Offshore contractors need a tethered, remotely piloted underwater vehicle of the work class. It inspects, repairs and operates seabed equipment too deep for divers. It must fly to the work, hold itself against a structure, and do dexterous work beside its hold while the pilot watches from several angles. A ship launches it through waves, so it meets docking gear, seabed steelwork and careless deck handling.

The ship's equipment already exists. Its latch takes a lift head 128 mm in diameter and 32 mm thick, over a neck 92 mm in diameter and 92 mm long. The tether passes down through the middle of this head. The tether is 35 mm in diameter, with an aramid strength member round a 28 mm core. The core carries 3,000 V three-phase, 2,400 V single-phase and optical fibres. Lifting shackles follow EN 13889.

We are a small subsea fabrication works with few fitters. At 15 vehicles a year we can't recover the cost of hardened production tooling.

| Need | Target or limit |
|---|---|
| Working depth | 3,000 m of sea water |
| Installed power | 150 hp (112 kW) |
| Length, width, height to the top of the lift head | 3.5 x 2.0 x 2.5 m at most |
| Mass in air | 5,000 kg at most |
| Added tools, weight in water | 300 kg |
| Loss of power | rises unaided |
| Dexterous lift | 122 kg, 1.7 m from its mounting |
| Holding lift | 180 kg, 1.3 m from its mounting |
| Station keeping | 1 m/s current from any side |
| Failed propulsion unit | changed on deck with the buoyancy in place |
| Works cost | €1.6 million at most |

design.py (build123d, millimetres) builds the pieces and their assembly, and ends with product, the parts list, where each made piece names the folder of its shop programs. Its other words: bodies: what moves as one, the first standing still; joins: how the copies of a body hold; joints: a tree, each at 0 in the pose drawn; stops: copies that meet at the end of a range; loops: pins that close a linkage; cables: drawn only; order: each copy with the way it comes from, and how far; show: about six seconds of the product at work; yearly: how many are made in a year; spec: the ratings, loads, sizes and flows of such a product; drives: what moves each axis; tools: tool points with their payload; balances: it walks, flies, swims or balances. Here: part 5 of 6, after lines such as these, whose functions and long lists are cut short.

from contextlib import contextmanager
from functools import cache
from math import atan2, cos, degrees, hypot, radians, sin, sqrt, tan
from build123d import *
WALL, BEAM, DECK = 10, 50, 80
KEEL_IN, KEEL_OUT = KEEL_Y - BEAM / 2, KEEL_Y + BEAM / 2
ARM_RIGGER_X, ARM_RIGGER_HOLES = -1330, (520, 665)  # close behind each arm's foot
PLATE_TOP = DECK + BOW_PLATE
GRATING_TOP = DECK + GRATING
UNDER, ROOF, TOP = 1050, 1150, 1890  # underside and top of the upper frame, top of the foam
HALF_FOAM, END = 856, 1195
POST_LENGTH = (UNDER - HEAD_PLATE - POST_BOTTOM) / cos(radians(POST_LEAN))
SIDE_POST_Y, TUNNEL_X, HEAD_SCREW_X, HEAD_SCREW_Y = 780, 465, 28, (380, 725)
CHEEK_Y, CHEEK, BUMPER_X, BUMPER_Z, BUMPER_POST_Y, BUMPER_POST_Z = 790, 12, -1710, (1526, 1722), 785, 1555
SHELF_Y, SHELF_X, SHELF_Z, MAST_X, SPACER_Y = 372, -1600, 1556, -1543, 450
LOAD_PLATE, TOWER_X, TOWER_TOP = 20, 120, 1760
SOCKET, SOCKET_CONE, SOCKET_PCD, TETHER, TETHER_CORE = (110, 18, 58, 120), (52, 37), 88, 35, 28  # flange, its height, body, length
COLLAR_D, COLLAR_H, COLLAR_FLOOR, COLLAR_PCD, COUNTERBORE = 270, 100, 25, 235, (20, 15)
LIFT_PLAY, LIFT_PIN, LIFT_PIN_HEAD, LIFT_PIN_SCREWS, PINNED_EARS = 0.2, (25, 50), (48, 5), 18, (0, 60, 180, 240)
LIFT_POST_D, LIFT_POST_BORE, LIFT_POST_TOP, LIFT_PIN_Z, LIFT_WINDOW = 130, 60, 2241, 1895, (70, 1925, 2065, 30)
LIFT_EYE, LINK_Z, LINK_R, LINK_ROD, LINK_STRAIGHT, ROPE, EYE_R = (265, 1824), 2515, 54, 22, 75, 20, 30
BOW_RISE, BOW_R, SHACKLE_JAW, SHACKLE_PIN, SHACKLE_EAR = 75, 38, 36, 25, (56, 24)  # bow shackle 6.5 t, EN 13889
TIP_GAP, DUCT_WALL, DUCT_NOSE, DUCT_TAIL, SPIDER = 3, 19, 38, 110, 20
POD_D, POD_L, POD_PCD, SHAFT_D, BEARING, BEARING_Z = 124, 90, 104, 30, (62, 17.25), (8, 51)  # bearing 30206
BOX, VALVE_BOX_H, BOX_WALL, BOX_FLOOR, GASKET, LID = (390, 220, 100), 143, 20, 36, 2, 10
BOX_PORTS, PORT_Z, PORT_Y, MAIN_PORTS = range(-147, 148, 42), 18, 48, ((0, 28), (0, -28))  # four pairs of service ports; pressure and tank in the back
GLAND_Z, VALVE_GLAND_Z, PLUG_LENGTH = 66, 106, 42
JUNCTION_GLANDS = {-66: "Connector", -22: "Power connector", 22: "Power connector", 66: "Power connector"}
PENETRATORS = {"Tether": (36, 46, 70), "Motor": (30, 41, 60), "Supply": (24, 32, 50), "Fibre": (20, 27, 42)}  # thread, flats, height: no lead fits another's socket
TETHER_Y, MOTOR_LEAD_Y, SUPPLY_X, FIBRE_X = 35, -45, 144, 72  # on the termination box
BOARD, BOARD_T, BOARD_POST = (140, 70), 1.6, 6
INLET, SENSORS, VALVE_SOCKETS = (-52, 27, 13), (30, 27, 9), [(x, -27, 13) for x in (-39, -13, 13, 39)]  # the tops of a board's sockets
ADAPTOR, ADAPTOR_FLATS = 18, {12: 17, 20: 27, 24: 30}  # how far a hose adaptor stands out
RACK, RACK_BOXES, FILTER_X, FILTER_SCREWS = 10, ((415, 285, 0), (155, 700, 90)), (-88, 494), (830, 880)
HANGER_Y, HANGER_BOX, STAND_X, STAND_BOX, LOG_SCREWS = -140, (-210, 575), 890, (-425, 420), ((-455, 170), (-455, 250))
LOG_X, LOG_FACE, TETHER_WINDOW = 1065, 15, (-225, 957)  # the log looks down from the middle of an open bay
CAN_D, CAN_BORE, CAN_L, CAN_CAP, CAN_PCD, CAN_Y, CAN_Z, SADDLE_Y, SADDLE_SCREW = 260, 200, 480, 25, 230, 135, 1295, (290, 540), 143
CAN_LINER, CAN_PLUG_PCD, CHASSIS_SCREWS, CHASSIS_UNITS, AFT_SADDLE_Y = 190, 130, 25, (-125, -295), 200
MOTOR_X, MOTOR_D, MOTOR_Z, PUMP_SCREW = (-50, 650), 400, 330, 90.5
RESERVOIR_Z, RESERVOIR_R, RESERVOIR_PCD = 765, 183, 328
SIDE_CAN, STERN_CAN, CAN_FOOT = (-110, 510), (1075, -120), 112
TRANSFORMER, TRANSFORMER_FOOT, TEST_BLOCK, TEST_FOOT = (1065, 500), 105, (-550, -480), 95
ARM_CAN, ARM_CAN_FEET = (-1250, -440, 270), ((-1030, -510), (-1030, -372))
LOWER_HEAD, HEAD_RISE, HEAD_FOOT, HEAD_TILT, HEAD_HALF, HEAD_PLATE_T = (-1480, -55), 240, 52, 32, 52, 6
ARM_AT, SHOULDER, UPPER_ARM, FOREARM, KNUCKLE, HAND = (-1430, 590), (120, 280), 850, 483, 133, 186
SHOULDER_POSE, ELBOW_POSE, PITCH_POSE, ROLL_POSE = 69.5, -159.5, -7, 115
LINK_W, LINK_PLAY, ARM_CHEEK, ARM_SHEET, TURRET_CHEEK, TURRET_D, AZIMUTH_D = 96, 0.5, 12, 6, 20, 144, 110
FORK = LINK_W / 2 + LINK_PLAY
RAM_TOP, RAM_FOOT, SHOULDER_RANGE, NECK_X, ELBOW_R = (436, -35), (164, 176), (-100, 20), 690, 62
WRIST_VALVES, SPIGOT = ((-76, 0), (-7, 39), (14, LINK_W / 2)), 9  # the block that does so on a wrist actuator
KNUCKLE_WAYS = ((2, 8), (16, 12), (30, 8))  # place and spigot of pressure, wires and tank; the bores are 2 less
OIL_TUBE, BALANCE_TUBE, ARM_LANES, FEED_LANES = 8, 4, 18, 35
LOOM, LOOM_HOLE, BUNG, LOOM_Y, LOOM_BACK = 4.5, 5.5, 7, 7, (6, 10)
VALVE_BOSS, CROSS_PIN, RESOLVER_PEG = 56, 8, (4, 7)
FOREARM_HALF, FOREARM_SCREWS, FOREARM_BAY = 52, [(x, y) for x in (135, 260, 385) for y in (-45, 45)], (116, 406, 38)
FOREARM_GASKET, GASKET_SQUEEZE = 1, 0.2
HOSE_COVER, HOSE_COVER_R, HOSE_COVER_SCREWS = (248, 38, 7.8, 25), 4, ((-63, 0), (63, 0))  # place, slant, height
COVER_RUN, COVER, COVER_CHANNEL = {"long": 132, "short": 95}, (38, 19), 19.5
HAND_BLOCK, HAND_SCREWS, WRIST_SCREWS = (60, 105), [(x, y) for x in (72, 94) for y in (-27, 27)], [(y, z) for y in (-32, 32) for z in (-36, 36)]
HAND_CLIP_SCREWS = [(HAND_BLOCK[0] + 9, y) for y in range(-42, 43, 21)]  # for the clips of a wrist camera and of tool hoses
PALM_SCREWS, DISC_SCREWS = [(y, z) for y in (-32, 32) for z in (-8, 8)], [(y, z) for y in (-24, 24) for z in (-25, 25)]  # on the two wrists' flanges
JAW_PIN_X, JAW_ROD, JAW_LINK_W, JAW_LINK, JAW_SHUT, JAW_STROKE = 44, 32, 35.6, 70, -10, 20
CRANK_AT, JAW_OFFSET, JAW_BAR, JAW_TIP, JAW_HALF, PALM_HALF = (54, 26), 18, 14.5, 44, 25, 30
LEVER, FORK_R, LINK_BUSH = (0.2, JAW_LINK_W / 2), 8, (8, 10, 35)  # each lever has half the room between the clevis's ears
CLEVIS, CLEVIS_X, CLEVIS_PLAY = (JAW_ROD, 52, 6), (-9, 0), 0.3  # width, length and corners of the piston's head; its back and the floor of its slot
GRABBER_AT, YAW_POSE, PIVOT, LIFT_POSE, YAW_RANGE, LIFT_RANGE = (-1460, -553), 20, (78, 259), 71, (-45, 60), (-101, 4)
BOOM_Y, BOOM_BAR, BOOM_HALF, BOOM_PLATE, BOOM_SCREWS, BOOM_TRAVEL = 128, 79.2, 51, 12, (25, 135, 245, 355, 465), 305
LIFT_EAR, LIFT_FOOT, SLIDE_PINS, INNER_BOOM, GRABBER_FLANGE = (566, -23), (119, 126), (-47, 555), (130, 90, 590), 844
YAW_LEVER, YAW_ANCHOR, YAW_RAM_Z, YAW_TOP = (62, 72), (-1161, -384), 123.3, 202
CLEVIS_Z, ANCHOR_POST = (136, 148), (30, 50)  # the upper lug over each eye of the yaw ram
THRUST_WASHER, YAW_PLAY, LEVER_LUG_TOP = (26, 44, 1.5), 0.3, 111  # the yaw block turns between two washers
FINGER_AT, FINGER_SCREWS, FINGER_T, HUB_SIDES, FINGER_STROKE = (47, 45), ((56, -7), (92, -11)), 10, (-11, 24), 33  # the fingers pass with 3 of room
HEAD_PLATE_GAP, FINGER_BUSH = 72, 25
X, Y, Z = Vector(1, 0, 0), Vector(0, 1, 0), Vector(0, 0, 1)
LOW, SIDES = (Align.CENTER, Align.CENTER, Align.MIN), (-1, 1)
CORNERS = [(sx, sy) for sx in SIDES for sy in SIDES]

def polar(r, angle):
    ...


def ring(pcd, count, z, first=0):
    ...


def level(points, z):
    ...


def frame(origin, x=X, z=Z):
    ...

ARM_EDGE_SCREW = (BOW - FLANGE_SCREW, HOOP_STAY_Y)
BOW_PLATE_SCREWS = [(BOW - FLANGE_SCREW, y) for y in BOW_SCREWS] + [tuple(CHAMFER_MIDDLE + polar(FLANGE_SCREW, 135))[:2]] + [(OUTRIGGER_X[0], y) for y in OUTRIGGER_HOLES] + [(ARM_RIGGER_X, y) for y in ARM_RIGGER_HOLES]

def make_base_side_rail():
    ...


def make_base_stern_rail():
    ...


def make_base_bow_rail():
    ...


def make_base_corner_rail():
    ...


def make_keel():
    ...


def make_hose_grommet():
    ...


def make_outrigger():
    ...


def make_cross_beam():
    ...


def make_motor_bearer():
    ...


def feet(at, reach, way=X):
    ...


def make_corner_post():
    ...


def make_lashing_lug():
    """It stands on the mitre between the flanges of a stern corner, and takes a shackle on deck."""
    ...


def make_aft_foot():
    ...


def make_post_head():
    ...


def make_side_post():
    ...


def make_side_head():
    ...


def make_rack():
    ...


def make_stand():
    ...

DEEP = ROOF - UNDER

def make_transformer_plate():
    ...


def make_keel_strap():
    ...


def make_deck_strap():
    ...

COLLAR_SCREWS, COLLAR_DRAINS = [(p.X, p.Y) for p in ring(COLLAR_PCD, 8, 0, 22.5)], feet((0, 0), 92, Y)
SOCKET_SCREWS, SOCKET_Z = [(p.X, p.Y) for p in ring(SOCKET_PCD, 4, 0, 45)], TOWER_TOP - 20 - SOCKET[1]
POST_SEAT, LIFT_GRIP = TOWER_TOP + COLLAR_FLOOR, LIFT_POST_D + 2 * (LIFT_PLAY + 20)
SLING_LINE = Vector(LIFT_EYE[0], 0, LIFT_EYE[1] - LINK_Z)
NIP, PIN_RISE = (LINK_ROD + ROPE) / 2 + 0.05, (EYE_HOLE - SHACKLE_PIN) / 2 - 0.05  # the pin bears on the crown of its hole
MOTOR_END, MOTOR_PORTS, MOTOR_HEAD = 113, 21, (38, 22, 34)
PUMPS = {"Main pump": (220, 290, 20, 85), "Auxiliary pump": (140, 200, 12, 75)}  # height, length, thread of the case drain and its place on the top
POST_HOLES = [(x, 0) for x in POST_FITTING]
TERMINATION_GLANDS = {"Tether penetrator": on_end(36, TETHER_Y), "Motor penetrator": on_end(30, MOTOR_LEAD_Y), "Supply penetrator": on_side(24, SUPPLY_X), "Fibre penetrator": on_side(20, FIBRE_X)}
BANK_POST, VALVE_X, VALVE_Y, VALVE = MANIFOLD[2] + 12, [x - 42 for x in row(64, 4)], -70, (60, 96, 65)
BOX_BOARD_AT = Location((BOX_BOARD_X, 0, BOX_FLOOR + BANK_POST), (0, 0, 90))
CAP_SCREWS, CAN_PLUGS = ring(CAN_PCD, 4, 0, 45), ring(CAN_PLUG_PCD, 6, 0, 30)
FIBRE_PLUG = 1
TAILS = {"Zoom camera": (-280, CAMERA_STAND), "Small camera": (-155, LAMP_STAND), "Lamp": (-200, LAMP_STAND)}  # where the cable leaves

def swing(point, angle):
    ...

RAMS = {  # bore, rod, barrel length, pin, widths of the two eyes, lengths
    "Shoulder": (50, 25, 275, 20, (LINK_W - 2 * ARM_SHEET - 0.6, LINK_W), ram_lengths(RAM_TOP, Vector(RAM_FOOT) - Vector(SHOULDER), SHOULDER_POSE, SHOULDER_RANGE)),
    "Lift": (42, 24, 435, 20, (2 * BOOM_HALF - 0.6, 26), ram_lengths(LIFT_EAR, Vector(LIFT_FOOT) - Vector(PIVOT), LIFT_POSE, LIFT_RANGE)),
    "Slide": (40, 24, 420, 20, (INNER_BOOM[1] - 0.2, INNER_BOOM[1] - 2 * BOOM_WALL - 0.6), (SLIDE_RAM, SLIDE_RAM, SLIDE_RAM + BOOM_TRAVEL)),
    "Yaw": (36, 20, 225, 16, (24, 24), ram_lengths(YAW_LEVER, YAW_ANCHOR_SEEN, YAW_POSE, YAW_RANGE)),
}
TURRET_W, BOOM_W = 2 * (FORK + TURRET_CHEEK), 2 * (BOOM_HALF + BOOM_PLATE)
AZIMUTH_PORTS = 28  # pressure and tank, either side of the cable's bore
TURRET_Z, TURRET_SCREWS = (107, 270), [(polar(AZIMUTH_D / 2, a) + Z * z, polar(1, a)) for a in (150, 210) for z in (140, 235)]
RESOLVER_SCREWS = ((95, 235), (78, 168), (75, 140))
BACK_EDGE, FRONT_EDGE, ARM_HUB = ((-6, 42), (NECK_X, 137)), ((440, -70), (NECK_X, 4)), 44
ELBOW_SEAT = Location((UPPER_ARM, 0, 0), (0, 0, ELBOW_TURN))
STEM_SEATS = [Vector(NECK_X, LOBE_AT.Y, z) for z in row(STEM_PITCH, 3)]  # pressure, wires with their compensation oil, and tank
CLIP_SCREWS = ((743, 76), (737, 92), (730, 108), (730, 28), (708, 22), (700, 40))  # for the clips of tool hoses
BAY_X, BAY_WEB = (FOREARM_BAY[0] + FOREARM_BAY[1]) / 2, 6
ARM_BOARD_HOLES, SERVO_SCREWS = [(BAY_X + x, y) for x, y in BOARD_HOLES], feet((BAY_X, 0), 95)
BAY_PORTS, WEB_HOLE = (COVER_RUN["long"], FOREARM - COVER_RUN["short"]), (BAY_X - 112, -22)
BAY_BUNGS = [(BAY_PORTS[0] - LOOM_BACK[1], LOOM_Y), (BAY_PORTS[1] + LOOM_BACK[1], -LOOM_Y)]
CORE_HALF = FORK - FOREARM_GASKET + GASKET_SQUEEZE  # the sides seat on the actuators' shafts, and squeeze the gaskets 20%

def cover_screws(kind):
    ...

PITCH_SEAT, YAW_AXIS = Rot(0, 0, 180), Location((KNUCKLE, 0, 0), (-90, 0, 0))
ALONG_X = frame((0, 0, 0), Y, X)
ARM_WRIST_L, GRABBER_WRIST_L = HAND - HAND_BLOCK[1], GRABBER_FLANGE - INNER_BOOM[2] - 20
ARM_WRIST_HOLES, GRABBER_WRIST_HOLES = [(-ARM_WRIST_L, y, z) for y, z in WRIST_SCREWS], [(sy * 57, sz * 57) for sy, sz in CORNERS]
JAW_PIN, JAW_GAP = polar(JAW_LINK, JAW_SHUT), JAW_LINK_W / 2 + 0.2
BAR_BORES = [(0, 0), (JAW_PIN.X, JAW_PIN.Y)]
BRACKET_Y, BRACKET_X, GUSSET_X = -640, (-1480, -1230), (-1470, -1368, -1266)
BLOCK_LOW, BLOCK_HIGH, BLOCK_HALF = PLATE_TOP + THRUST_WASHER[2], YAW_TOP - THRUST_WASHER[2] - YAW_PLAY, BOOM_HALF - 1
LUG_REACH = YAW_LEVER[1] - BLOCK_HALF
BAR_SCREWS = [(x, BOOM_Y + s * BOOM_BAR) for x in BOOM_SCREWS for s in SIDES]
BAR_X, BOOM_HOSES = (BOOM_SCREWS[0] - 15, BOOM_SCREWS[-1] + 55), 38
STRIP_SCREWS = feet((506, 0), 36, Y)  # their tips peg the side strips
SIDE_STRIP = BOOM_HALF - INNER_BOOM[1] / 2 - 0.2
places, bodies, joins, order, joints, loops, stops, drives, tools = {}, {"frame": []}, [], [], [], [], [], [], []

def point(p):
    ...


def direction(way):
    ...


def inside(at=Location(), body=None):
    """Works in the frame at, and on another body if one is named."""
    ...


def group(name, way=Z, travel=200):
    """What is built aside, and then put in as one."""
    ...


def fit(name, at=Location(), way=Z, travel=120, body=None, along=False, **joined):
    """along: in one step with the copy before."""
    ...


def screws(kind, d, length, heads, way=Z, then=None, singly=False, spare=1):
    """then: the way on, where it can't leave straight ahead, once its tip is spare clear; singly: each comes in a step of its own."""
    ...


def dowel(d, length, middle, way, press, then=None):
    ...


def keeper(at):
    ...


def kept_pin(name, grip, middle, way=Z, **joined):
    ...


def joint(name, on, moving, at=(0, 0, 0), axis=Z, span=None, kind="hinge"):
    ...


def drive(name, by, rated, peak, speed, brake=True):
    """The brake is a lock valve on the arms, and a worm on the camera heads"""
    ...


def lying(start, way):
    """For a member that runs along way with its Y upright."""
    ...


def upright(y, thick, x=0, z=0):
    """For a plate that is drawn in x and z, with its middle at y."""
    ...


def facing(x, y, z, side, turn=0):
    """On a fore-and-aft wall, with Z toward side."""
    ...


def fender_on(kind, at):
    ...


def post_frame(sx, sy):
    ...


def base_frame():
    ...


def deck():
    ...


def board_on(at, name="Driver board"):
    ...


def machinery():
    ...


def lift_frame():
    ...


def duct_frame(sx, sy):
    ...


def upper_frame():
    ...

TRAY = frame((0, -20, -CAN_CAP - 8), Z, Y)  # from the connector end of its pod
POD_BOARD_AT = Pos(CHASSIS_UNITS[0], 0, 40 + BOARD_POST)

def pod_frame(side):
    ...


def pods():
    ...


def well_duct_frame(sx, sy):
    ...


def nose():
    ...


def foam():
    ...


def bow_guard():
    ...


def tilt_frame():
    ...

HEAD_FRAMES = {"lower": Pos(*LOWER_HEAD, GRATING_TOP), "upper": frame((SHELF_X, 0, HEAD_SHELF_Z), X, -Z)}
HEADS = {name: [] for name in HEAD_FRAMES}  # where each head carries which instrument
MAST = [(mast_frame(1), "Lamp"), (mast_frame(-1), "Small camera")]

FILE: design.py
def post_fittings(sx):
    for sy in SIDES:
        with inside(post_frame(sx, sy) * frame((0, 0, -50), X, -Z)):
            fit("Gauge panel" if (sx, sy) == (-1, 1) else "Anode", travel=25)
            screws("Cap screw", 8, 20, level(POST_HOLES, 12), then=Z * 150)


def fenders():
    for sx, sy in CORNERS:
        fender_on("post", post_frame(sx, sy) * Pos(POST_LENGTH / 2, 0, 50))
    for s, z in zip(SIDES, BUMPER_Z):
        fender_on("side", facing(0, s * HALF_FOAM, UNDER + DEEP / 2, s))
        fender_on("corner", frame((BUMPER_X, s * (BUMPER_POST_Y + BEAM / 2), BUMPER_POST_Z), Z, Y * s))
        fender_on("bumper", frame((BUMPER_X - BEAM / 2, 0, z), Y, -X))


def lift_point():
    with group("lift post", Z, 400):
        collar = fit("Collar", Pos(0, 0, TOWER_TOP))
        for turn in range(0, 360, 60):
            fit("Lift ear", Rot(0, 0, turn) * upright(LIFT_GRIP / 2 - 10, 20, z=POST_SEAT), weld=collar)
        post = fit("Lift post", Location((0, 0, POST_SEAT), (0, 0, LIFT_WINDOW[3])), travel=200)
        fit("Tether guide", Pos(0, 0, LIFT_POST_TOP - 4), press=post)
        for turn in PINNED_EARS:
            with inside(Rot(0, 0, turn) * frame((0, LIFT_GRIP / 2, LIFT_PIN_Z), Z, Y)):
                fit("Lift pin", travel=LIFT_PIN[1] + 5)
                screws("Cap screw", 6, 20, level(feet((0, 0), LIFT_PIN_SCREWS), LIFT_PIN_HEAD[1]))
    screws("Cap screw", 12, 100, level(COLLAR_SCREWS, TOWER_TOP + COLLAR_H - COUNTERBORE[1]))
    link = fit("Master link", Pos(0, 0, LINK_Z), travel=550)
    shackles = []
    for s in SIDES:
        up = Vector(-s * SLING_LINE.X, 0, -SLING_LINE.Z).normalized()
        leg = fit("Sling leg", frame(Z * LINK_Z - up * (LINK_R - NIP), Y.cross(up), up), along=True, linked=link)
        shackles.append(frame(Vector(s * LIFT_EYE[0], 0, LIFT_EYE[1]) + up * PIN_RISE, Y.cross(up), up))
        fit("Shackle", shackles[-1], along=True, linked=leg)
    for at in shackles:
        fit("Shackle pin", at * frame((0, SHACKLE_JAW / 2 + SHACKLE_EAR[1], 0), X, Y), [Y * 120, Z * 900])


def ram(kind, barrel_on, rod_on, eye, rod_eye, way, travel=200):
    """A cylinder between two pins of the plane; it closes a loop between two bodies."""
    name, (short, drawn, long) = kind.lower(), RAMS[kind][5]
    line = (Vector(rod_eye) - Vector(eye)).normalized()
    pair = [fit(kind + " barrel", frame(eye, line), way, travel, name + " barrel"), fit(kind + " rod", frame(rod_eye, line), body=name + " rod", along=True)]
    joint(name + " barrel", barrel_on, name + " barrel", eye, span=(-40, 40))
    joint(name + " rod", name + " barrel", name + " rod", eye, line, (short - drawn, long - drawn), "slide")
    loops.append({"between": [name + " rod", rod_on], "at": point(rod_eye), "axis": direction(Z)})
    return pair


def bushes(host, middle, way, half):
    for s in SIDES:
        fit("Bush", Plane(Vector(middle) + way * s * half, z_dir=way * -s).location, way * s, 40, press=host)


def vane(kind, seat, host, shaft_at, shaft_body):
    with inside(seat):
        case = fit(kind + " actuator", press=host)
    return [case, fit(kind + " shaft", shaft_at, body=shaft_body, along=True)]


def cover_on(title, kind, at):
    """A transfer tube, and the cover that keeps it in."""
    with inside(at):
        fit(title + " tube", travel=25)
        fit(title + " cover", travel=20)
        screws("Button screw", 5, 30, level(cover_screws(kind), COVER[1]))


def fork_way(pivot):
    return Vector(JAW_PIN_X - pivot[0], -pivot[1]).normalized()


def slot_loop(lever_body, block_body, pivot):
    """Both ends of a slide block run in its lever's fork."""
    for s in SIDES:
        loops.append({"between": [lever_body, block_body], "type": "slot", "at": point(Vector(JAW_PIN_X, 0, sum(LEVER) / 2) + fork_way(pivot) * s * 4), "axis": direction(Z), "along": direction(fork_way(pivot))})


def lever_swing(pivot, stroke):
    return degrees(atan2(pivot[0] - JAW_PIN_X, pivot[1]) + atan2(JAW_PIN_X + stroke - pivot[0], pivot[1]))


def wrist(name, on, roll, stroke, pivot):
    """The wrist motor with its output and jaw piston; its flange is at x = 0."""
    turned, title = Rot(roll, 0, 0), name.title()
    unit = [fit(title + " wrist motor", way=X), fit(title + " wrist output", turned, body=name + " hand", along=True), fit(title + " jaw piston", turned, body=name + " piston", along=True)]
    joint(name + " roll", on, name + " hand", axis=X)
    drive(name + " roll", unit[:2], 150, 170, 210)
    joint(name + " jaw", name + " hand", name + " piston", axis=X, span=(0, stroke), kind="slide")
    drive(name + " jaw", unit[1:], 19000, 20800, 10)  # closing, on the rod's side: 4.1 kN between the jaws, 4.4 kN at the fingers' teeth
    stops.extend({"joint": name + " jaw", "at": at, "between": unit[1:]} for at in (0, stroke))
    with inside(turned, name + " piston"):
        for k, turn in enumerate((0, 180), 1):
            with inside(Rot(turn, 0, 0)):
                fit("Slide block", frame((JAW_PIN_X, 0, LEVER[0]), fork_way(pivot)), X, 30, f"{name} block {k}")
                joint(f"{name} block {k}", name + " piston", f"{name} block {k}", (JAW_PIN_X, 0, 0), span=(0, lever_swing(pivot, stroke)))
        fit("Drive pin", Pos(JAW_PIN_X, 0, -CLEVIS[1] / 2), travel=CLEVIS[1] + 1, press=unit[2])


def parallel_jaws():
    palm = fit("Palm", way=X)
    screws("Cap screw", 8, 20, [(12, y, z) for y, z in PALM_SCREWS], X)
    opened = lever_swing(CRANK_AT, JAW_STROKE)
    for k, turn in enumerate((0, 180), 1):
        crank, link, jaw = (f"{part} {k}" for part in ("crank", "link", "jaw"))
        pivots = [Vector(CRANK_AT) + Y * JAW_OFFSET * n for n in (0, 1)]
        with inside(Rot(turn, 0, 0)):
            for name, body, pivot in (("Jaw crank", crank, pivots[0]), ("Jaw link", link, pivots[1])):
                with inside(Pos(pivot), body), group(body, -fork_way(CRANK_AT), 70):
                    bar = fit(name)
                    for n, bore in enumerate(BAR_BORES):
                        fit("Link bush", Pos(*bore, -LINK_BUSH[2] / 2), travel=JAW_LINK_W + 1, along=n > 0, press=bar)
                dowel(8, 2 * PALM_HALF, pivot, Z, palm)
                joint(body, "arm hand", body, pivot, span=(0, opened))
            with inside(body=jaw):
                finger = fit("Jaw", Pos(pivots[0] + JAW_PIN), X, 30)
                for pivot in pivots:
                    dowel(8, 2 * JAW_HALF, pivot + JAW_PIN, Z, finger)
            joint(jaw, crank, jaw, pivots[0] + JAW_PIN, span=(-opened, 0))
            loops.append({"between": [jaw, link], "at": point(pivots[1] + JAW_PIN), "axis": direction(Z)})
            slot_loop(crank, f"arm block {k}", CRANK_AT)
    tools.append({"on": palm, "at": point((150, 0, 0)), "payload_kg": 122})


ARM_BASE, ARM_PLANE = frame((*ARM_AT, 0), -X, Z), frame((*ARM_AT, 0), -X, Y)
UPPER_ARM_AT = Location((*SHOULDER, 0), (0, 0, SHOULDER_POSE))
FOREARM_AT = UPPER_ARM_AT * Location((UPPER_ARM, 0, 0), (0, 0, ELBOW_POSE))
KNUCKLE_AT = FOREARM_AT * Location((FOREARM, 0, 0), (0, 0, PITCH_POSE))


def arm_turret():
    with inside(ARM_BASE):
        unit = [fit("Azimuth shaft"), fit("Azimuth case", body="turret", along=True)]
        screws("Cap screw", 10, 25, ring(110, 8, DECK), -Z)
        joint("azimuth", "frame", "turret", span=(-65, 175))
        drive("azimuth", unit, 1000, 1100, 60)
    with inside(body="turret"):
        with group("turret", Z, 220):
            tube = fit("Turret", ARM_BASE)
            cheeks = [fit("Turret cheek", ARM_PLANE * Pos(0, 0, z), -X, 30, weld=tube) for z in (-FORK - TURRET_CHEEK, FORK)]
            with inside(ARM_PLANE):
                for s, cheek in zip(SIDES, cheeks):
                    fit("Cheek bush", frame((*SHOULDER, s * TURRET_W / 2), X, Z * -s), Z * s, 30, press=cheek)
        with inside(ARM_BASE):
            for mouth, way in TURRET_SCREWS:
                screws("Cap screw", 10, 30, [mouth + way * (TURRET_D - AZIMUTH_D) / 2], way)


def upper_arm():
    with inside(UPPER_ARM_AT, "upper arm"), group("upper arm", X):
        housing = fit("Elbow housing")
        near = fit("Upper arm side", Pos(0, 0, -LINK_W / 2), -X, 30, weld=housing)
        strips = []
        for name, edge, start, turn in (("Back strip", BACK_EDGE, 39, -90), ("Front strip", FRONT_EDGE, 30, 90)):
            way = (Vector(edge[1]) - Vector(edge[0])).normalized()
            strips.append(fit(name, frame(Vector(edge[0]) + way * start, way, swing(way, turn)), weld=near))
        far = fit("Upper arm side", Pos(0, 0, LINK_W / 2 - ARM_SHEET), weld=[housing, *strips])
        hub = fit("Shoulder hub", weld=[near, far])
        for s in SIDES:
            with inside(frame((*HOSE_COVER[:2], s * LINK_W / 2), polar(1, HOSE_COVER[2]), Z * s)):
                fit("Hose cover", travel=20)
                screws("Button screw", 5, 30, level(HOSE_COVER_SCREWS, HOSE_COVER[3]))
            screws("Button screw", 5, 8, level(CLIP_SCREWS, s * LINK_W / 2), Z * s)
        elbow = vane("Elbow", ELBOW_SEAT, housing, UPPER_ARM_AT.inverse() * FOREARM_AT, "forearm")
        for k, seat in enumerate(STEM_SEATS):
            fit("Stem adaptor", frame(seat, Z, -X), [X * -400, Y * -150], along=k > 0)
    pin_at = UPPER_ARM_AT * frame((0, 0, -TURRET_W / 2), X, -Z)
    with inside(pin_at, "upper arm"):
        axle = fit("Shoulder pin", travel=TURRET_W + 5)
        keeper(frame((0, 0, -TURRET_W - 0.2), X, -Z))
        dowel(CROSS_PIN, 40, (0, 0, -TURRET_W / 2), Y, [hub, axle])
    with inside(body="turret"):
        fit("Shoulder resolver", Pos(0, 0, -TURRET_W / 2), -Z, 20)
        fit("Resolver rotor", pin_at, body="upper arm", along=True)
        screws("Cap screw", 6, 45, level(RESOLVER_SCREWS, -TURRET_W / 2 - 32), -Z)
    top = (UPPER_ARM_AT * Pos(RAM_TOP)).position
    cylinder = ram("Shoulder", "upper arm", "turret", top, RAM_FOOT, X)
    with inside(body="upper arm"):
        kept_pin("Short pin", LINK_W, top, -Z)
    with inside(body="turret"):
        kept_pin("Turret pin", TURRET_W, RAM_FOOT, -Z)
    joint("shoulder", "turret", "upper arm", SHOULDER, span=SHOULDER_RANGE)
    drive("shoulder", cylinder, 3000, 3300, 40)  # the ram gives 4500 with the upper arm level, 2900 as drawn, and 1750 upright, where the rated load asks 1400
    joint("elbow", "upper arm", "forearm", FOREARM_AT.position, span=(0, 270))
    drive("elbow", elbow, 1400, 1530, 60)


def forearm_side(s):
    side = fit("Forearm side", Pos(0, 0, s * (FORK + ARM_CHEEK / 2) - ARM_CHEEK / 2), Z * s, 30)
    for p in BAY_BUNGS:
        fit("Cable bung", frame((*p, s * FORK), X, Z * s), Z * s, 20, press=side)
    fit("Bleed plug", frame((BAY_X, 20, s * (FORK + ARM_CHEEK)), X, Z * s), Z * s, 10)


def forearm():
    with inside(FOREARM_AT, "forearm"):
        forearm_side(-1)
        fit("Forearm gasket", Pos(0, 0, -CORE_HALF - FOREARM_GASKET), travel=FORK * 3)
        with group("forearm core"):
            fit("Forearm core")
            board_on(Pos(BAY_X, 0, BAY_WEB + BOARD_POST))
            fit("Servo amplifiers", frame((BAY_X, 0, -BAY_WEB), X, -Z), -Z, 50)
            screws("Cap screw", 6, 20, level(SERVO_SCREWS, -BAY_WEB - 8), -Z)
            for turn, way in ((0, Z), (180, -Z)):
                fit("Bay tube", Rot(turn, 0, 0), way, 50)
        screws("Button screw", 6, 20, level(FOREARM_SCREWS, -FORK - ARM_CHEEK), -Z)
    with inside(KNUCKLE_AT, "knuckle"):
        with group("knuckle"):
            knuckle = fit("Knuckle")
            pitch = vane("Wrist", PITCH_SEAT, knuckle, Rot(0, 0, 180 - PITCH_POSE), "forearm")
            yaw = vane("Wrist", YAW_AXIS, knuckle, YAW_AXIS, "wrist")
        joint("wrist pitch", "forearm", "knuckle", span=(-90 - PITCH_POSE, 90 - PITCH_POSE))
        drive("wrist pitch", pitch[::-1], 800, 870, 90)
        joint("wrist yaw", "knuckle", "wrist", (KNUCKLE, 0, 0), Y, (-90, 90))
        drive("wrist yaw", yaw, 800, 870, 90)
    with inside(FOREARM_AT, "forearm"):
        fit("Forearm gasket", Pos(0, 0, CORE_HALF), travel=20)
        forearm_side(1)
        screws("Button screw", 6, 20, level(FOREARM_SCREWS, FORK + ARM_CHEEK))
        for s in SIDES:
            fit("Balance tube", frame((-LOOM_BACK[0], -LOOM_Y, s * (FORK + ARM_CHEEK)), X, Z * s), Z * s, 25)
            cover_on("Elbow", "long", frame((0, 0, s * (FORK + ARM_CHEEK)), X, Z * s))
            cover_on("Wrist", "short", frame((FOREARM, 0, s * (FORK + ARM_CHEEK)), -X, Z * s))


def arm_hand():
    with inside(KNUCKLE_AT * Pos(KNUCKLE, 0), "wrist"):
        with inside(Rot(-90, 0, 0)):
            fit("Hand side", Pos(0, 0, FORK), travel=20)
        with group("hand", X):
            fit("Hand block")
            for s in SIDES:
                screws("Button screw", 5, 8, level(HAND_CLIP_SCREWS, s * LINK_W / 2), Z * s)
            with inside(Pos(HAND, 0)):
                wrist("arm", "wrist", ROLL_POSE, JAW_STROKE, CRANK_AT)
                with inside(Rot(ROLL_POSE, 0, 0), "arm hand"):
                    parallel_jaws()
            screws("Cap screw", 8, 60, [(HAND_BLOCK[0], y, z) for y, z in WRIST_SCREWS], -X)
        with inside(Rot(-90, 0, 0)):
            fit("Hand side", Pos(0, 0, -FORK - ARM_CHEEK), -Z, 20)
            for s in SIDES:
                screws("Button screw", 8, 20, level(HAND_SCREWS, s * (FORK + ARM_CHEEK)), Z * s)
                cover_on("Wrist", "short", frame((0, 0, s * (FORK + ARM_CHEEK)), X, Z * s))


def arm():
    with group("arm", Z, 300):
        fit("Arm plate", Pos(0, 0, DECK))
        arm_turret()
        with inside(ARM_PLANE):
            upper_arm()
            forearm()
            arm_hand()
    screws("Hex bolt", 10, 25, level([*BOW_PLATE_SCREWS, ARM_EDGE_SCREW], PLATE_TOP))


HEADING = polar(1, 180 - YAW_POSE)
GRABBER_PLANE, BOOM_AT = lying((*GRABBER_AT, 0), HEADING), Location((*PIVOT, 0), (0, 0, LIFT_POSE))


def grabber_base():
    plate = fit("Grabber plate", Pos(0, 0, DECK))
    wall = fit("Bracket wall", upright(BRACKET_Y + 7.5, 15), weld=plate)
    for x in GUSSET_X:
        fit("Bracket gusset", frame((x, BRACKET_Y, PLATE_TOP), -Y, -X) * Pos(0, 0, -6), weld=[plate, wall])
    fit("Bracket top", Pos(0, 0, YAW_TOP), weld=wall)
    post = fit("Anchor post", frame((YAW_ANCHOR[0] + LUG_REACH, YAW_ANCHOR[1] + 3, (PLATE_TOP + CLEVIS_Z[1]) / 2), Z, X), weld=plate)
    fit("Ram lug", frame((*YAW_ANCHOR, PLATE_TOP), Y), weld=[plate, post])
    fit("Ram cap", frame((*YAW_ANCHOR, CLEVIS_Z[0]), Y), weld=post)
    with inside(GRABBER_PLANE, "yaw block"):
        with group("yaw block", X):
            body = fit("Yaw block")
            fit("Ram lug", frame((YAW_LEVER[0], LEVER_LUG_TOP, YAW_LEVER[1]), X, -Y), weld=body)
            fit("Ram cap", frame((YAW_LEVER[0], CLEVIS_Z[1], YAW_LEVER[1]), X, -Y), weld=body)
            bushes(body, (0, (BLOCK_LOW + BLOCK_HIGH) / 2, 0), Y, (BLOCK_HIGH - BLOCK_LOW) / 2)
            for z, way in ((BLOCK_LOW, -Y), (BLOCK_HIGH, Y)):
                fit("Thrust washer", frame((0, z, 0), X, way), way, 20, glue=body)
            bushes(body, PIVOT, Z, BLOCK_HALF)
        lever_at = point((YAW_LEVER[0], YAW_RAM_Z, YAW_LEVER[1]))
    kept_pin("Main pin", TURRET_W, (*GRABBER_AT, DECK + TURRET_W / 2))
    cylinder = ram("Yaw", "frame", "yaw block", (*YAW_ANCHOR, YAW_RAM_Z), lever_at, Y, 120)
    fit("Shoulder screw", Pos(*YAW_ANCHOR, PLATE_TOP + 15), travel=60)
    fit("Shoulder screw", Pos(*lever_at[:2], LEVER_LUG_TOP), travel=60, body="yaw block")
    joint("grabber yaw", "frame", "yaw block", (*GRABBER_AT, PLATE_TOP), -Z, YAW_RANGE)
    drive("grabber yaw", cylinder, 1150, 1300, 30)
    return body


def grabber_head():
    with group("grabber head", X):
        disc = fit("Head disc", ALONG_X)
        for z in (HEAD_PLATE_GAP / 2, -LINK_W / 2):
            fit("Head plate", Pos(0, 0, z), X, 20, weld=disc)
    screws("Cap screw", 8, 20, [(12, y, z) for y, z in DISC_SCREWS], X)
    for k, turn in enumerate((0, 180), 1):
        name = f"finger {k}"
        with inside(Rot(turn, 0, 0)):
            with inside(Pos(FINGER_AT), name), group(name, Vector(FINGER_AT[0] - JAW_PIN_X, FINGER_AT[1]), 150):
                fit("Finger bush", Pos(0, 0, 0.15 - HEAD_PLATE_GAP / 2), -Z, 80, press=fit("Finger hub"))
                for z, way in ((HUB_SIDES[0] - FINGER_T, -Z), (HUB_SIDES[1], Z)):
                    fit("Finger", Pos(0, 0, z), way, 30)
                    screws("Button screw", 8, 25, level(FINGER_SCREWS, z + FINGER_T * (way.Z > 0)), way)
            kept_pin("Short pin", LINK_W, FINGER_AT)
            joint(name, "grabber hand", name, FINGER_AT, span=(0, lever_swing(FINGER_AT, FINGER_STROKE)))
            slot_loop(name, f"grabber block {k}", FINGER_AT)
    tools.append({"on": disc, "at": point((230, 0, 0)), "payload_kg": 180})


def boom():
    with group("boom", X):
        fit("Side strip", Pos(0, BOOM_Y, -BOOM_HALF), glue=fit("Outboard boom plate", Pos(0, 0, -BOOM_W / 2)))
        for s in SIDES:
            bar = fit("Boom bar", Pos(0, BOOM_Y + s * BOOM_BAR))
            fit("Wear strip", Pos(0, BOOM_Y + s * (BOOM_BAR - 12)), glue=bar)
        with group("inboard plate", Z, 20):
            fit("Side strip", Pos(0, BOOM_Y, BOOM_HALF - SIDE_STRIP), -Z, 20, glue=fit("Inboard boom plate", Pos(0, 0, BOOM_HALF)))
        for s in SIDES:
            screws("Button screw", 8, 25, level(BAR_SCREWS, s * BOOM_W / 2), Z * s)
            screws("Button screw", 8, 16, [(x, BOOM_Y + y, s * BOOM_W / 2) for x, y in STRIP_SCREWS], Z * s)
        with inside(Pos(0, BOOM_Y), "inner boom"):
            with group("inner boom", X, 620):
                tube = fit("Inner boom")
                fit("Boom end", frame((INNER_BOOM[2], 0, 0), Y, X), X, 20, weld=tube)
                cylinder = [fit("Slide barrel", Pos(SLIDE_PINS[0], 0), -X, 620, "boom"), fit("Slide rod", Pos(SLIDE_PINS[1], 0), along=True)]
                dowel(20, INNER_BOOM[1], (SLIDE_PINS[1], 0, 0), Z, tube)
            joint("extension", "boom", "inner boom", axis=X, span=(0, BOOM_TRAVEL), kind="slide")
            drive("extension", cylinder, 16000, 26000, 100)
            stops.extend({"joint": "extension", "at": at, "between": cylinder} for at in (0, BOOM_TRAVEL))
        kept_pin("Boom pin", BOOM_W, (SLIDE_PINS[0], BOOM_Y), -Z)
    with inside(Pos(GRABBER_FLANGE, BOOM_Y), "inner boom"):
        wrist("grabber", "inner boom", 0, FINGER_STROKE, FINGER_AT)
        screws("Cap screw", 10, 35, [(20 - GRABBER_WRIST_L, y, z) for y, z in GRABBER_WRIST_HOLES], X)
        with inside(body="grabber hand"):
            grabber_head()


def grabber():
    with group("grabber", Z, 300):
        yaw_block = grabber_base()
        with inside(GRABBER_PLANE):
            with inside(BOOM_AT, "boom"):
                boom()
                kept_pin("Boom pivot pin", BOOM_W, (0, 0), -Z)
            ear = (BOOM_AT * Pos(LIFT_EAR)).position
            cylinder = ram("Lift", "boom", "yaw block", ear, LIFT_FOOT, X)
            with inside(body="boom"):
                kept_pin("Boom pin", BOOM_W, ear, -Z)
            with inside(body="yaw block"):
                dowel(20, 100, LIFT_FOOT, Z, yaw_block)
            joint("grabber lift", "yaw block", "boom", PIVOT, span=LIFT_RANGE)
            drive("grabber lift", cylinder, 3500, 3900, 30)  # with the boom level
    for x, y in BOW_PLATE_SCREWS:
        screws("Hex bolt", 10, 25, [(x, -y, PLATE_TOP)], then=Vector(150, -40) if (x, y) == (ARM_RIGGER_X, ARM_RIGGER_HOLES[0]) else None)
    fit("Arm compensator")
    screws("Hex bolt", 8, 25, level(ARM_CAN_FEET, PLATE_TOP + 12), then=X * 200)


for stage in (base_frame, deck, machinery, arm, grabber, bow_guard, upper_frame, lift_frame, pods, nose, foam, fenders, lift_point):
    stage()


# Cables and hoses. The two hoses to one motor or cylinder are drawn as one, and a thruster's case drain runs in that bundle; the ties that hold
# them to the frame every 300 are left out
# Each cable holds all the cores of its circuit. Branches are moulded splices and tees, and spare ports have caps
#
# Rail        Source                                    Load
# 3000 V 28 A ship, by tether and termination box       electric motor; the stop button on the ship opens this contactor and so stops all oil
# 2400 V 4 A  ship, by tether and termination box       instrument transformer (6.5 kVA) and lamp transformer (3 kVA)
# 110 V 12 A  instrument transformer, aft junction box  power supply of each pod
# 110 V 10 A  lamp transformer, dimmers in the pods     four lamps of 250 W
# 24 V 25 A   power supply of each pod                  computers, boards, 40 mA servo coils, 0.8 A lock valves, amplifiers, pan and tilt motors, cameras, sonar, gyro, log
# 207 bar     main pump, 240 L/min, aft filters         the two lower valve packs, four thrusters each; they share the flow, so four at a time reach full speed
# 207 bar     auxiliary pump, 50 L/min, fore filters    the two upper valve packs: five grabber functions, the arm's supply, the test manifold
# 0.5 bar     over the sea's, from the reservoirs       the cases of both pumps and of the thrusters, through their drain lines
# 0.2 bar     over the sea's, from the compensators     side cans: valve packs; stern can: termination and junction boxes, motor, transformer; bow can: forearm
# Two fibres run to each pod's optical connector and its multiplexer; 110 V comes in by a power connector, which no other plug fits.
# Each valve pack has a servo board, with a current loop for each of its eight coils, on the RS-485 line of its pod. The forearm's driver board switches
# the arm's lock valves, which hold each axis when their coils are off; the grabber's are pilot-operated, and shut when their spool centres.
# Servo amplifiers, resolvers and the heads' encoders are on the same lines. Beacon and aerial have batteries.
# Each high-voltage branch is fused in the termination box. Every power cable has an earth core from its load's case to that box's earth bar,
# which the tether earths to the ship. Motor, transformers, boxes and pods give their heat to the sea.

cables = []


def route(d, *stations, body="frame"):
    """Straight runs with bends of four diameters. A name among the stations is the body that the following ones lie on."""
    spots = []
    for station in stations:
        if isinstance(station, str):
            body = station
        else:
            spots.append((body, Vector(station)))
    legs = [b[1] - a[1] for a, b in zip(spots, spots[1:])]
    marks = [(*spots[0], legs[0])]
    for k, (before, after) in enumerate(zip(legs, legs[1:]), 1):
        room = min(leg.length * (0.95 if end else 0.48) for leg, end in ((before, k == 1), (after, k == len(legs) - 1)))
        back = min(room, max(d, 4 * d * tan(radians(before.get_angle(after) / 2))))
        marks += [(spots[k][0], spots[k][1] + leg.normalized() * back * s, leg) for leg, s in ((before, -1), (after, 1))]
    marks.append((*spots[-1], legs[-1]))
    cables.append({"d": d, "finish": "#5a5a5a plastic", "through": [[on, [round(c, 1) for c in p], [round(c, 3) for c in way.normalized()]] for on, p, way in marks]})


def seen(at, *points):
    return [(at * Pos(Vector(p))).position for p in points]


def gland(box, y=22, out=45, z=GLAND_Z):
    return seen(box, *[(BOX[0] / 2 + PLUG_LENGTH + x, y, z) for x in (0, out)])


def port(box, k, out=45):
    return seen(box, *[(BOX_PORTS[k], BOX[1] / 2 + ADAPTOR + y, PORT_Z) for y in (0, out)])


def main_port(box, k, out):
    return seen(box, *[(*MAIN_PORTS[k], -ADAPTOR - z) for z in (0, out)])


def penetrator_tail(kind, out):
    _, mouth, way = TERMINATION_GLANDS[kind + " penetrator"]
    return seen(TERMINATION, *[mouth + way * (PENETRATORS[kind][2] + z) for z in (0, out)])


def pod_plug(side, k, in_lane=None):
    """From a pod's connector down past the outrigger, and inboard to its cable lane."""
    p, low = CAN_PLUGS[k], lane(in_lane or k)
    x, z, y = -TUNNEL_X + p.X, CAN_Z + p.Y, CAN_Y + CAN_L + CAN_CAP + PLUG_LENGTH
    drop = -TUNNEL_X + (70 + 12 * k) * (1 if p.X > -1 else -1)
    return [(x, side * y, z), (x, side * (y + 36), z), (drop, side * (y + 36), ROOF + 20), (drop, side * (y + 36), low), (drop, side * CABLE_LANE, low)]


def lane(k):
    return 1022 - 11 * k


CABLE_LANE, HOSE_LANE, FOAM_LANE = 490, 320, 304  # y
RISERS = (302, 322, 398, 420)  # x, where the thrusters' hoses pass the rack
TERMINATION, AFT_JUNCTION = facing(HANGER_BOX[0], HANGER_Y - RACK, HANGER_BOX[1], -1, 90), frame((STAND_X + RACK, *STAND_BOX), Y, X)
PACKS = {s: [facing(x, s * KEEL_OUT, z, s, turn) for x, z, turn in RACK_BOXES] for s in SIDES}

# Power and fibres
route(TETHER, (0, 0, LIFT_POST_TOP), (0, 0, SOCKET_Z))
route(TETHER_CORE, (0, 0, SOCKET_Z), (0, 0, 1260), (-185, 0, 1260), (-185, 0, 1075), *penetrator_tail("Tether", 60)[::-1])  # below the socket it carries no pull
route(22, *penetrator_tail("Motor", 77), (250, -216, 907), (250, -216, 555), (250, -70, 555))
route(10, *penetrator_tail("Supply", 45), (-5, -255, 935), (500, -255, 935), (600, -FOAM_LANE, 915), (1140, -FOAM_LANE, 915), (1140, 320, 915), (1140, 320, PLATE_TOP + 470))  # instrument transformer

route(10, (140, -255, 935), (200, -268, 921), (270, -390, 960), (360, -390, 1000), (360, -380, 1230), (TUNNEL_X, -380, CAN_Z), (TUNNEL_X, -300, CAN_Z))  # its branch to the lamp transformer
route(10, (1030, TRANSFORMER[1] - 210, 442), *gland(AFT_JUNCTION, 22, 260)[::-1])
route(8, *gland(AFT_JUNCTION, -66, 35), (966, -153, 270), (966, -300, 270), (LOG_X, LOG_SCREWS[0][0], 270), (LOG_X, LOG_SCREWS[0][0], LOG_FACE + 195))  # velocity log
for side, y in ((-1, -22), (1, 66)):
    z = STAND_BOX[1] + y
    route(8, *pod_plug(side, 0), (620, side * CABLE_LANE, lane(0)), (620, side * FOAM_LANE, lane(0)), (966, side * FOAM_LANE, lane(0)), (966, side * FOAM_LANE, 570), (966, side * 100 - 20, 540), *gland(AFT_JUNCTION, y, 60)[::-1])
route(6, *pod_plug(-1, FIBRE_PLUG), (-246, -CABLE_LANE, lane(1)), (-246, -360, 960), (-300, -330, 960), (-300, -265, 960), (-300, -265, 820), (-25, -265, 820), *penetrator_tail("Fibre", 33)[::-1])
route(6, (-300, -300, 960), (-370, -200, lane(1)), *pod_plug(1, FIBRE_PLUG)[::-1])
route(8, *pod_plug(1, 5), (360, CABLE_LANE, lane(5)), (360, 380, lane(5)), (360, 380, 1230), (TUNNEL_X, 380, CAN_Z), (TUNNEL_X, 300, CAN_Z))  # lamp supply
route(8, *pod_plug(-1, 5), (-368, -380, lane(5)), (-368, 130, lane(5)), (-368, 130, HANGER_BOX[1]), (HANGER_BOX[0], 130, HANGER_BOX[1]), (HANGER_BOX[0], HANGER_Y + 210, HANGER_BOX[1]))  # gyro


def socket(board, at, rise=13):
    return seen(board, at, Vector(at) + Z * rise)


# Looms inside the boxes and pods; a loom's data pairs are drawn with its supply
for y in JUNCTION_GLANDS:
    route(8, *seen(AFT_JUNCTION, (BOX[0] / 2 - 15, y, GLAND_Z), (145, y, GLAND_Z), (97.5, y / 2, GLAND_Z)))
for (d, mouth, way), ends in zip(TERMINATION_GLANDS.values(), ([(97.5, TETHER_Y)], [(97.5, -35)], [(SUPPLY_X, -10), (97.5, -10)], [(FIBRE_X - 10, -45)])):
    route(d / 2 - 4, *seen(TERMINATION, mouth - way * 18, *level(ends, GLAND_Z)))
for box in PACKS[-1] + PACKS[1]:
    board, high = box * BOX_BOARD_AT, VALVE_BOX_H - 20
    route(LOOM, *seen(box, (BOX[0] / 2 - 15, 22, VALVE_GLAND_Z), (165, 22, VALVE_GLAND_Z), (150, -10, high + 10)), *socket(board, INLET, 36)[::-1])
    route(3, *socket(board, SENSORS), *seen(box, (VALVE_X[-1] + VALVE[0] / 2 + 1, 15, high - 8)))
    for k, (at, x) in enumerate(zip(VALVE_SOCKETS, VALVE_X)):
        z = high + 7 - 5 * k
        route(4, *socket(board, at, z - BOX_FLOOR - BANK_POST - at[2]), *seen(box, (135 - 8 * k, 66, z), (x, 66, z), (x, VALVE_Y + VALVE[1], z)))
for side in SIDES:
    end = pod_frame(side) * Pos(0, 0, CAN_L)
    tray = end * TRAY * Pos(0, 0, 8)
    computer, supply = CHASSIS_UNITS
    for k, p in enumerate(CAN_PLUGS):
        hand, lead = 1 if p.X > -1 else -1, seen(end, p + Z * 10, p - Z * 55)
        if k == FIBRE_PLUG:
            route(3, *lead, *seen(tray, (-30, 0, 25), (computer + 70, 0, 25)))
        else:
            route(3, *lead, *seen(tray, *[(-90, 83 * hand, -18)] * (p.Y < 0), (-160, 83 * hand, 8 * k), (supply, 80 * hand, 8 + 8 * k), (supply, 50 * hand, 8 + 8 * k)))
    route(3, *seen(tray, (supply + 70, 30, 20), (computer - 70, 30, 20)))
    for at in (INLET, SENSORS, VALVE_SOCKETS[0]):  # this board reads the pod's water and heat sensors and switches the supply's outputs; three sockets are spare
        hand, (x, z) = 1 if at[1] > 0 else -1, (at[0] + computer, 25) if at[1] > 0 else (supply + 55, 50)
        route(3, *socket(tray * POD_BOARD_AT, at), *seen(tray, (x, 66 * hand, 66 if at[1] > 0 else 74), (x, 72 * hand, z), (x, 50 * hand, z)))

# Valve packs, thrusters and their oil
for side, (lower, upper) in PACKS.items():
    top, end = gland(upper, z=VALVE_GLAND_Z), gland(lower, out=35, z=VALVE_GLAND_Z)
    route(8, *pod_plug(side, 2), (top[0].X - 150, side * CABLE_LANE, lane(2)), (top[0].X, top[0].Y, lane(2)), top[0])
    drop = (end[1].X, side * CABLE_LANE) if side < 0 else (20, CABLE_LANE)
    route(8, *pod_plug(side, 2, 6), (*drop, lane(6)), (*drop, 470), (end[1].X, end[1].Y, 440), *end[::-1])
    for k, (sx, vertical) in enumerate(CORNERS):
        z, x = 1020 - 24 * k, RISERS[k * -side - (side > 0)]
        start = [*port(lower, 2 * k + (side > 0), 60), (x, side * 375, 530), (x, side * HOSE_LANE, 600), (x, side * HOSE_LANE, z)]
        top = SPIDER + POD_L + MOTOR_END
        motor_z = top - MOTOR_HEAD[2] / 2
        if vertical > 0:
            at = well_duct_frame(sx, side) * Rot(0, 0, 0 if side * sx > 0 else 180)
            end = seen(at, (-191, 0, -290), (-191, 0, -130), (-150, 118, -120), (-150, 118, 90), (-110, MOTOR_PORTS, motor_z), (-MOTOR_HEAD[1], MOTOR_PORTS, motor_z))
            route(18, *start, (sx * 575, side * HOSE_LANE, z), (sx * 575, side * 690, z), (sx * 575, side * 690, 1230), *end)
            route(8, *seen(at, (0, 0, top), (0, 0, top + 28), (-55, 10, top + 28), (-95, MOTOR_PORTS + 4, motor_z)))
        else:
            at = duct_frame(sx, side)
            route(18, *start, (sx * 900, side * HOSE_LANE, z), *seen(at, (MOTOR_PORTS, 170, motor_z), (MOTOR_PORTS, MOTOR_HEAD[1], motor_z)))
            route(8, *seen(at, (0, 0, top), (0, 0, top + 28), (10, 55, top + 28), (MOTOR_PORTS, 100, motor_z)))
    route(10, (RISERS[-1], side * HOSE_LANE, 800), (505, side * 290, 800), (505, side * 148, 800))  # the four case drains, straight to the reservoir
    filters = [[(x + k * 50, side * 410, 860), (x + k * 110, side * 410, 860)] for x in FILTER_X for k in SIDES]
    route(28, (MOTOR_X[1] + 130, side * 72, MOTOR_Z), (MOTOR_X[1] + 130, side * 410, MOTOR_Z), (700, side * 410, 540), (645, side * 410, 860), filters[3][0])  # main pump to filter, 7 m/s
    route(28, filters[2][0], (350, side * 410, 860), (350, side * 410, 680), (360, side * 236, 560), *main_port(lower, 0, 96)[::-1])
    route(28, *main_port(lower, 1, 96), (600, side * 236, 290), (600, side * 260, RESERVOIR_Z), (600, side * 152, RESERVOIR_Z))  # return
    route(12, (MOTOR_X[0] - 130, side * 70, MOTOR_Z), (MOTOR_X[0] - 130, side * 110, MOTOR_Z), (-370, side * 110, MOTOR_Z), (-370, side * 410, MOTOR_Z + 100), (-370, side * 410, 860), filters[0][0])
    inlet, outlet = main_port(upper, 0, 92), main_port(upper, 1, 67)
    route(12, filters[1][0], (12, side * 410, 860), (12, side * 410, 763), (12, side * 318, 763), (115, side * 318, 590), (inlet[1].X, inlet[1].Y, 610), *inlet[::-1])
    route(12, *outlet, (outlet[1].X, outlet[1].Y, 790), (330, side * 240, RESERVOIR_Z), (330, side * 152, RESERVOIR_Z))
route(60, (785, 0, RESERVOIR_Z - RESERVOIR_R), (785, 0, MOTOR_Z + 110))  # suction, 2 m/s
route(32, (10, 127, RESERVOIR_Z - 127), (10, 225, 540), (-190, 200, MOTOR_Z + 95), (-190, 35, MOTOR_Z + 95))

# The pumps' case drains rise from their tops, so that the cases stay full, and go straight to the reservoirs: 10 and 2 L/min at under 1.5 m/s
main, auxiliary = (Vector(x + s * PUMPS[name][3], 0, MOTOR_Z + PUMPS[name][0] / 2 + ADAPTOR) for name, x, s in (("Main pump", MOTOR_X[1], 1), ("Auxiliary pump", MOTOR_X[0], -1)))
route(18, main, (main.X, 0, RESERVOIR_Z - 152))
route(10, auxiliary, auxiliary + Z * 40, (-85, 0, 500), (-85, 0, 562), (100, 0, 562), (100, 0, 601))


def breather(box, z=GLAND_Z):
    return seen(box, *[(-BOX[0] / 2 - ADAPTOR - x, 0, z) for x in (30, 0)])


# Compensators
for side, (lower, upper) in PACKS.items():
    top, end = breather(upper, VALVE_GLAND_Z), breather(lower, VALVE_GLAND_Z)
    tee = (top[0].X, side * SIDE_CAN[1], 140)
    route(6, (SIDE_CAN[0] + 100, *tee[1:]), tee, (*tee[:2], 420), *top)
    route(6, tee, *[(end[0].X, *tee[1:])] * (side > 0), (end[0].X, end[0].Y, 140), *end)
route(6, (800, STERN_CAN[1], 140), (800, -235, 140), (HANGER_BOX[0], -235, 140), *breather(TERMINATION))  # the high-voltage oil meets no hydraulic oil
route(6, (STERN_CAN[0], STERN_CAN[1] - 100, 140), (1110, -300, 140), (1110, -330, 240), (1110, -665, 240), *breather(AFT_JUNCTION))
route(6, (STERN_CAN[0], STERN_CAN[1] + 100, 140), (STERN_CAN[0], 330, 140), (STERN_CAN[0], 330, PLATE_TOP + 130))
route(6, (STERN_CAN[0] - 100, STERN_CAN[1], 140), (720, STERN_CAN[1], 140), (700, STERN_CAN[1], 220), (MOTOR_X[1], STERN_CAN[1], 220))
route(6, (ARM_CAN[0] + 270, *ARM_CAN[1:]), (-930, *ARM_CAN[1:]), (-930, ARM_CAN[1], 115), (-930, 700, 115))  # into the arm's oil-filled cable


def to_the_bow(pack, k, side, x):
    """From a port of an upper valve pack down to the deck, and forward over the keel."""
    start, y, z = port(pack, k, 40 + 4 * k), side * (366 + 14 * (k % 2)), GRATING_TOP + 18 + 7 * k
    behind = [(start[1].X, y, 440), (20, y, 440)] if side > 0 else []
    return [*start, *behind, ((behind[-1][0] if behind else start[1].X), y, z), (x, y, z)]


# Five-function grabber
BOOM_FRAME = GRABBER_PLANE * BOOM_AT
route(10, *to_the_bow(PACKS[-1][1], 0, -1, -980), (-1060, -345, 135), (-1200, -345, 135), "yaw barrel", (-1225, -378, YAW_RAM_Z + 3))
# Past their last tie on the frame the boom's hoses stand in a free loop on its inboard side, which pays out as it swings, dips and runs out
for n, (side, k, to, reach) in enumerate(((-1, 2, "lift", 330), (-1, 4, "extension", 110), (1, 0, "jaw", 240), (-1, 6, "roll", 240))):
    deck_run = to_the_bow(PACKS[side][1], k, side, -950) + [(-1000, -290, 130)] * (side > 0)
    tied, y, z = [(-1270, -300, 162 + 12 * n), (-1340, -430, 240 + 14 * n), "boom"], BOOM_Y + BOOM_HOSES, BOOM_W / 2 + 15 + 14 * n
    if to == "lift":
        route(10, *deck_run, *tied, *seen(BOOM_FRAME, (30, 250, z), (reach, 250, z), (reach, 30, z), (455, -50, z), (455, -50, 26)))
    elif to == "extension":
        route(10, *deck_run, *tied, *seen(BOOM_FRAME, (reach, 125, z), (reach, 300, z), (-8, 300, 0), (-8, BOOM_Y + 25, 0)))
    else:
        side_z = 21 if to == "jaw" else -21
        loop = [(reach, 125, z), (reach, 232 + 14 * n, z), (-105, 232 + 14 * n, side_z), (-105, y, side_z), (0, y, side_z)]
        route(10, *deck_run, *tied, *seen(BOOM_FRAME, *loop), "inner boom", *seen(BOOM_FRAME, (300, y, side_z), (INNER_BOOM[2] + 20, y, side_z)))
route(10, *to_the_bow(PACKS[1][1], 4, 1, -370), (-400, 300, 150), (-400, -400, 150), (TEST_BLOCK[0], -400, 150), (TEST_BLOCK[0], TEST_BLOCK[1] + 20, 150))  # test manifold

# Seven-function arm: each actuator carries its own valves, so only pressure (port side), tank (starboard side) and wires cross a joint.
# The hoses have a bore of 8, and carry 25 L/min at 8 m/s. Past the elbow the oil runs in the transfer tubes and the knuckle's galleries.
# The wires lie in a hose full of the bow compensator's oil, which reaches the forearm's bay through the elbow's swivel and the balance tubes.
UPPER_FRAME, FORE_FRAME, HAND_FRAME = ARM_PLANE * UPPER_ARM_AT, ARM_PLANE * FOREARM_AT, ARM_PLANE * KNUCKLE_AT * YAW_AXIS
ARM_BOARD = FORE_FRAME * Pos(BAY_X, 0, BAY_WEB + BOARD_POST)
COIL_AT, COIL_R, COIL_PITCH = (540, 47), 52, 13  # lowering the shoulder draws 60 out of the coils, which close to R 42


def coil(z, pitch):
    """One loose turn in the upper arm, entered and left at its foot."""
    return [Vector(*COIL_AT, z + pitch * min(max(k - 2, 0), 4) / 4) + polar(COIL_R / cos(radians(22.5)), 45 * k - 112.5) for k in range(10)]


down_the_post = [(-TUNNEL_X, SIDE_POST_Y - 40, 960), (-TUNNEL_X, SIDE_POST_Y, 900), (-TUNNEL_X, SIDE_POST_Y, 200), (-TUNNEL_X, 700, 115), (-972, 700, 115)]
for s, d, feed, (drop, high) in ((-1, 12, to_the_bow(PACKS[1][1], 2, 1, -900), (-987, 137)), (1, 12, to_the_bow(PACKS[1][1], 3, 1, -860), (-987, 150)), (0, 9, [*pod_plug(1, 3)[:-1], *down_the_post], (-972, 115))):
    (x, y), lane_y, z, nut = ARM_AT, ARM_AT[1] + FEED_LANES * s, ARM_LANES * s, STEM_SEATS[s + 1] - X * ADAPTOR
    route(d, *feed, (drop, lane_y, high), (drop, lane_y, DECK / 2), (x, lane_y, DECK / 2), (x, y + AZIMUTH_PORTS * s, PLATE_TOP if s else 285))
    turn = coil(z, COIL_PITCH * s) if s else coil(-5, 10)
    tee, under = nut - X * 30, turn[-1].Z
    route(d, *seen(ARM_PLANE, (sqrt(52**2 - z**2), 290, z), (90, 290, z)), "upper arm", *seen(UPPER_FRAME, (400, 50, turn[0].Z), *turn, tee, nut), body="turret")
    route(d * 2 / 3, *seen(UPPER_FRAME, tee, (590, -12, under), (560, -18, under), (470, -10, under), (430, 11, z)), "shoulder barrel", *seen(UPPER_FRAME, (393, 11, z)), body="upper arm")  # to the ram's valves
route(4, *seen(ARM_PLANE, (30, 255, -86), (0, 255, -86), (0, 290, -86), (0, 290, -52)), body="turret")  # shoulder resolver
for s in SIDES:  # the starboard loom serves the board, the port loom the lock valves, servo valves and resolvers
    run = s * (FORK + ARM_CHEEK + COVER[1] - 5.3)
    over = lambda x, bung, y: [(x, y, 20 * s), (x, y, run), (bung, y, run)]
    if s > 0:
        ends = [seen(FORE_FRAME, *by) + socket(ARM_BOARD, at, 15)[::-1] for by, at in (([(160, 27, 40)], INLET), ([(400, 24, 20), (340, 27, 36)], SENSORS))]
    else:
        ends = [seen(FORE_FRAME, (BAY_X + 86.5 * k, -27 * k, -20)) for k in SIDES]
    for axis, (x, y), end in zip((-LOOM_BACK[0], FOREARM + LOOM_BACK[0]), BAY_BUNGS, ends):
        route(LOOM, *seen(FORE_FRAME, *over(axis, x, y), (x, y, 20 * s)), *end, body="forearm")
    x = COVER_RUN["short"] - LOOM_BACK[1]
    route(3, *seen(HAND_FRAME, *over(-LOOM_BACK[0], x, LOOM_Y), (x, LOOM_Y, s * VALVE_BOSS / 2)), body="wrist")
    x, corner, end = KNUCKLE / 2 + 1.55 * s, -KNUCKLE_WAYS[1][0] - 1, WRIST_VALVES[2][0] + 2 * SPIGOT
    route(3, *seen(ARM_PLANE * KNUCKLE_AT, (x, corner, end), (x, corner, corner), (x, end, corner)), body="knuckle")
for k, at in enumerate(VALVE_SOCKETS):  # the lock valves' cores join the looms at the amplifiers
    x, y = WEB_HOLE[0], WEB_HOLE[1] + 3 * k - 4.5
    route(2, *socket(ARM_BOARD, at), *seen(FORE_FRAME, (x, y, 38), (x, y, -22), (BAY_X - 86, y, -22)), body="forearm")
route(3, *seen(UPPER_FRAME, (440, 6, 0), (405, 36, -5), (HOSE_COVER[0], HOSE_COVER[1] - 6, -5), (HOSE_COVER[0], HOSE_COVER[1] - 6, -60)), body="upper arm")

# Cameras, lamps and sonar


def tail(at, name):
    """From an instrument's cable tail round and forward again."""
    tip, stand = TAILS[name]
    return seen(at, (tip, 0, stand), (tip - 14, 0, stand), (tip - 14, 0, stand - 27), (-90, 0, 0), (-70, 0, -16))


nose_lane = [(-372, 0, 1030), (-1268, 0, 1030), (-1275, 0, 1330), (-1355, 0, 1476)]  # against the nose, clear of the upper head's tails
route(8, *pod_plug(1, 4), (-372, 380, lane(4)), *nose_lane, (-1460, 0, 1476), (SHELF_X + 40, 0, 1450))
route(8, *pod_plug(-1, 3), (-370, -330, lane(3)), (-370, -330, 120), (-1380, -300, 120), (-1380, LOWER_HEAD[1], 150), (LOWER_HEAD[0] + 40, LOWER_HEAD[1], 150))
route(6, *pod_plug(-1, 4), (-372, -380, lane(4)), *[(x, y - 20, z) for x, y, z in nose_lane], (-1515, -320, 1480), (-1515, -320, 1620), (SHELF_X + 55, -320, 1620))
for name, carried in HEADS.items():
    for at, instrument_name in carried:
        route(4, *tail(at, instrument_name), *seen(HEAD_FRAMES[name] * tilt_frame(), (-38, 0, 0)), body=name + " tilt")
for at, name in MAST:
    route(4, *tail(at, name)[:-1], (MAST_X - 30, at.position.Y * 3, 1700), (MAST_X - 30, -90, 1540), (MAST_X - 30, -90, 1440), (SHELF_X, -40, 1440))


if __name__ == "__main__":
    assembly = Compound(children=[
        *[at * make_base_bow_rail() for at in places["Base bow rail"]],  # Base bow rail
        *[at * make_base_stern_rail() for at in places["Base stern rail"]],  # Base stern rail
        *[at * make_keel() for at in places["Keel"]],  # Keel
        *[at * make_cross_beam() for at in places["Cross beam"]],  # Cross beam
        *[at * make_motor_bearer() for at in places["Motor bearer"]],  # Motor bearer
        *[at * make_base_corner_rail() for at in places["Base corner rail"]],  # Base corner rail
        *[at * make_base_side_rail() for at in places["Base side rail"]],  # Base side rail
        *[at * make_outrigger() for at in places["Outrigger"]],  # Outrigger
        *[at * make_lashing_lug() for at in places["Lashing lug"]],  # Lashing lug
        *[at * make_aft_foot() for at in places["Aft foot"]],  # Aft foot
        *[at * make_corner_post() for at in places["Corner post"]],  # Corner post
        *[at * make_post_head() for at in places["Post head"]],  # Post head
        *[at * make_side_post() for at in places["Side post"]],  # Side post
        *[at * make_side_head() for at in places["Side head"]],  # Side head
        *[at * make_rack() for at in places["Rack"]],  # Rack
        *[at * make_stand() for at in places["Stand"]],  # Stand
        *[at * make_hose_grommet() for at in places["Hose grommet"]],  # Hose grommet
        *[at * make_transformer_plate() for at in places["Transformer plate"]],  # Transformer plate
        *[at * make_deck_strap() for at in places["Deck strap"]],  # Deck strap
        *[at * make_keel_strap() for at in places["Keel strap"]],  # Keel strap
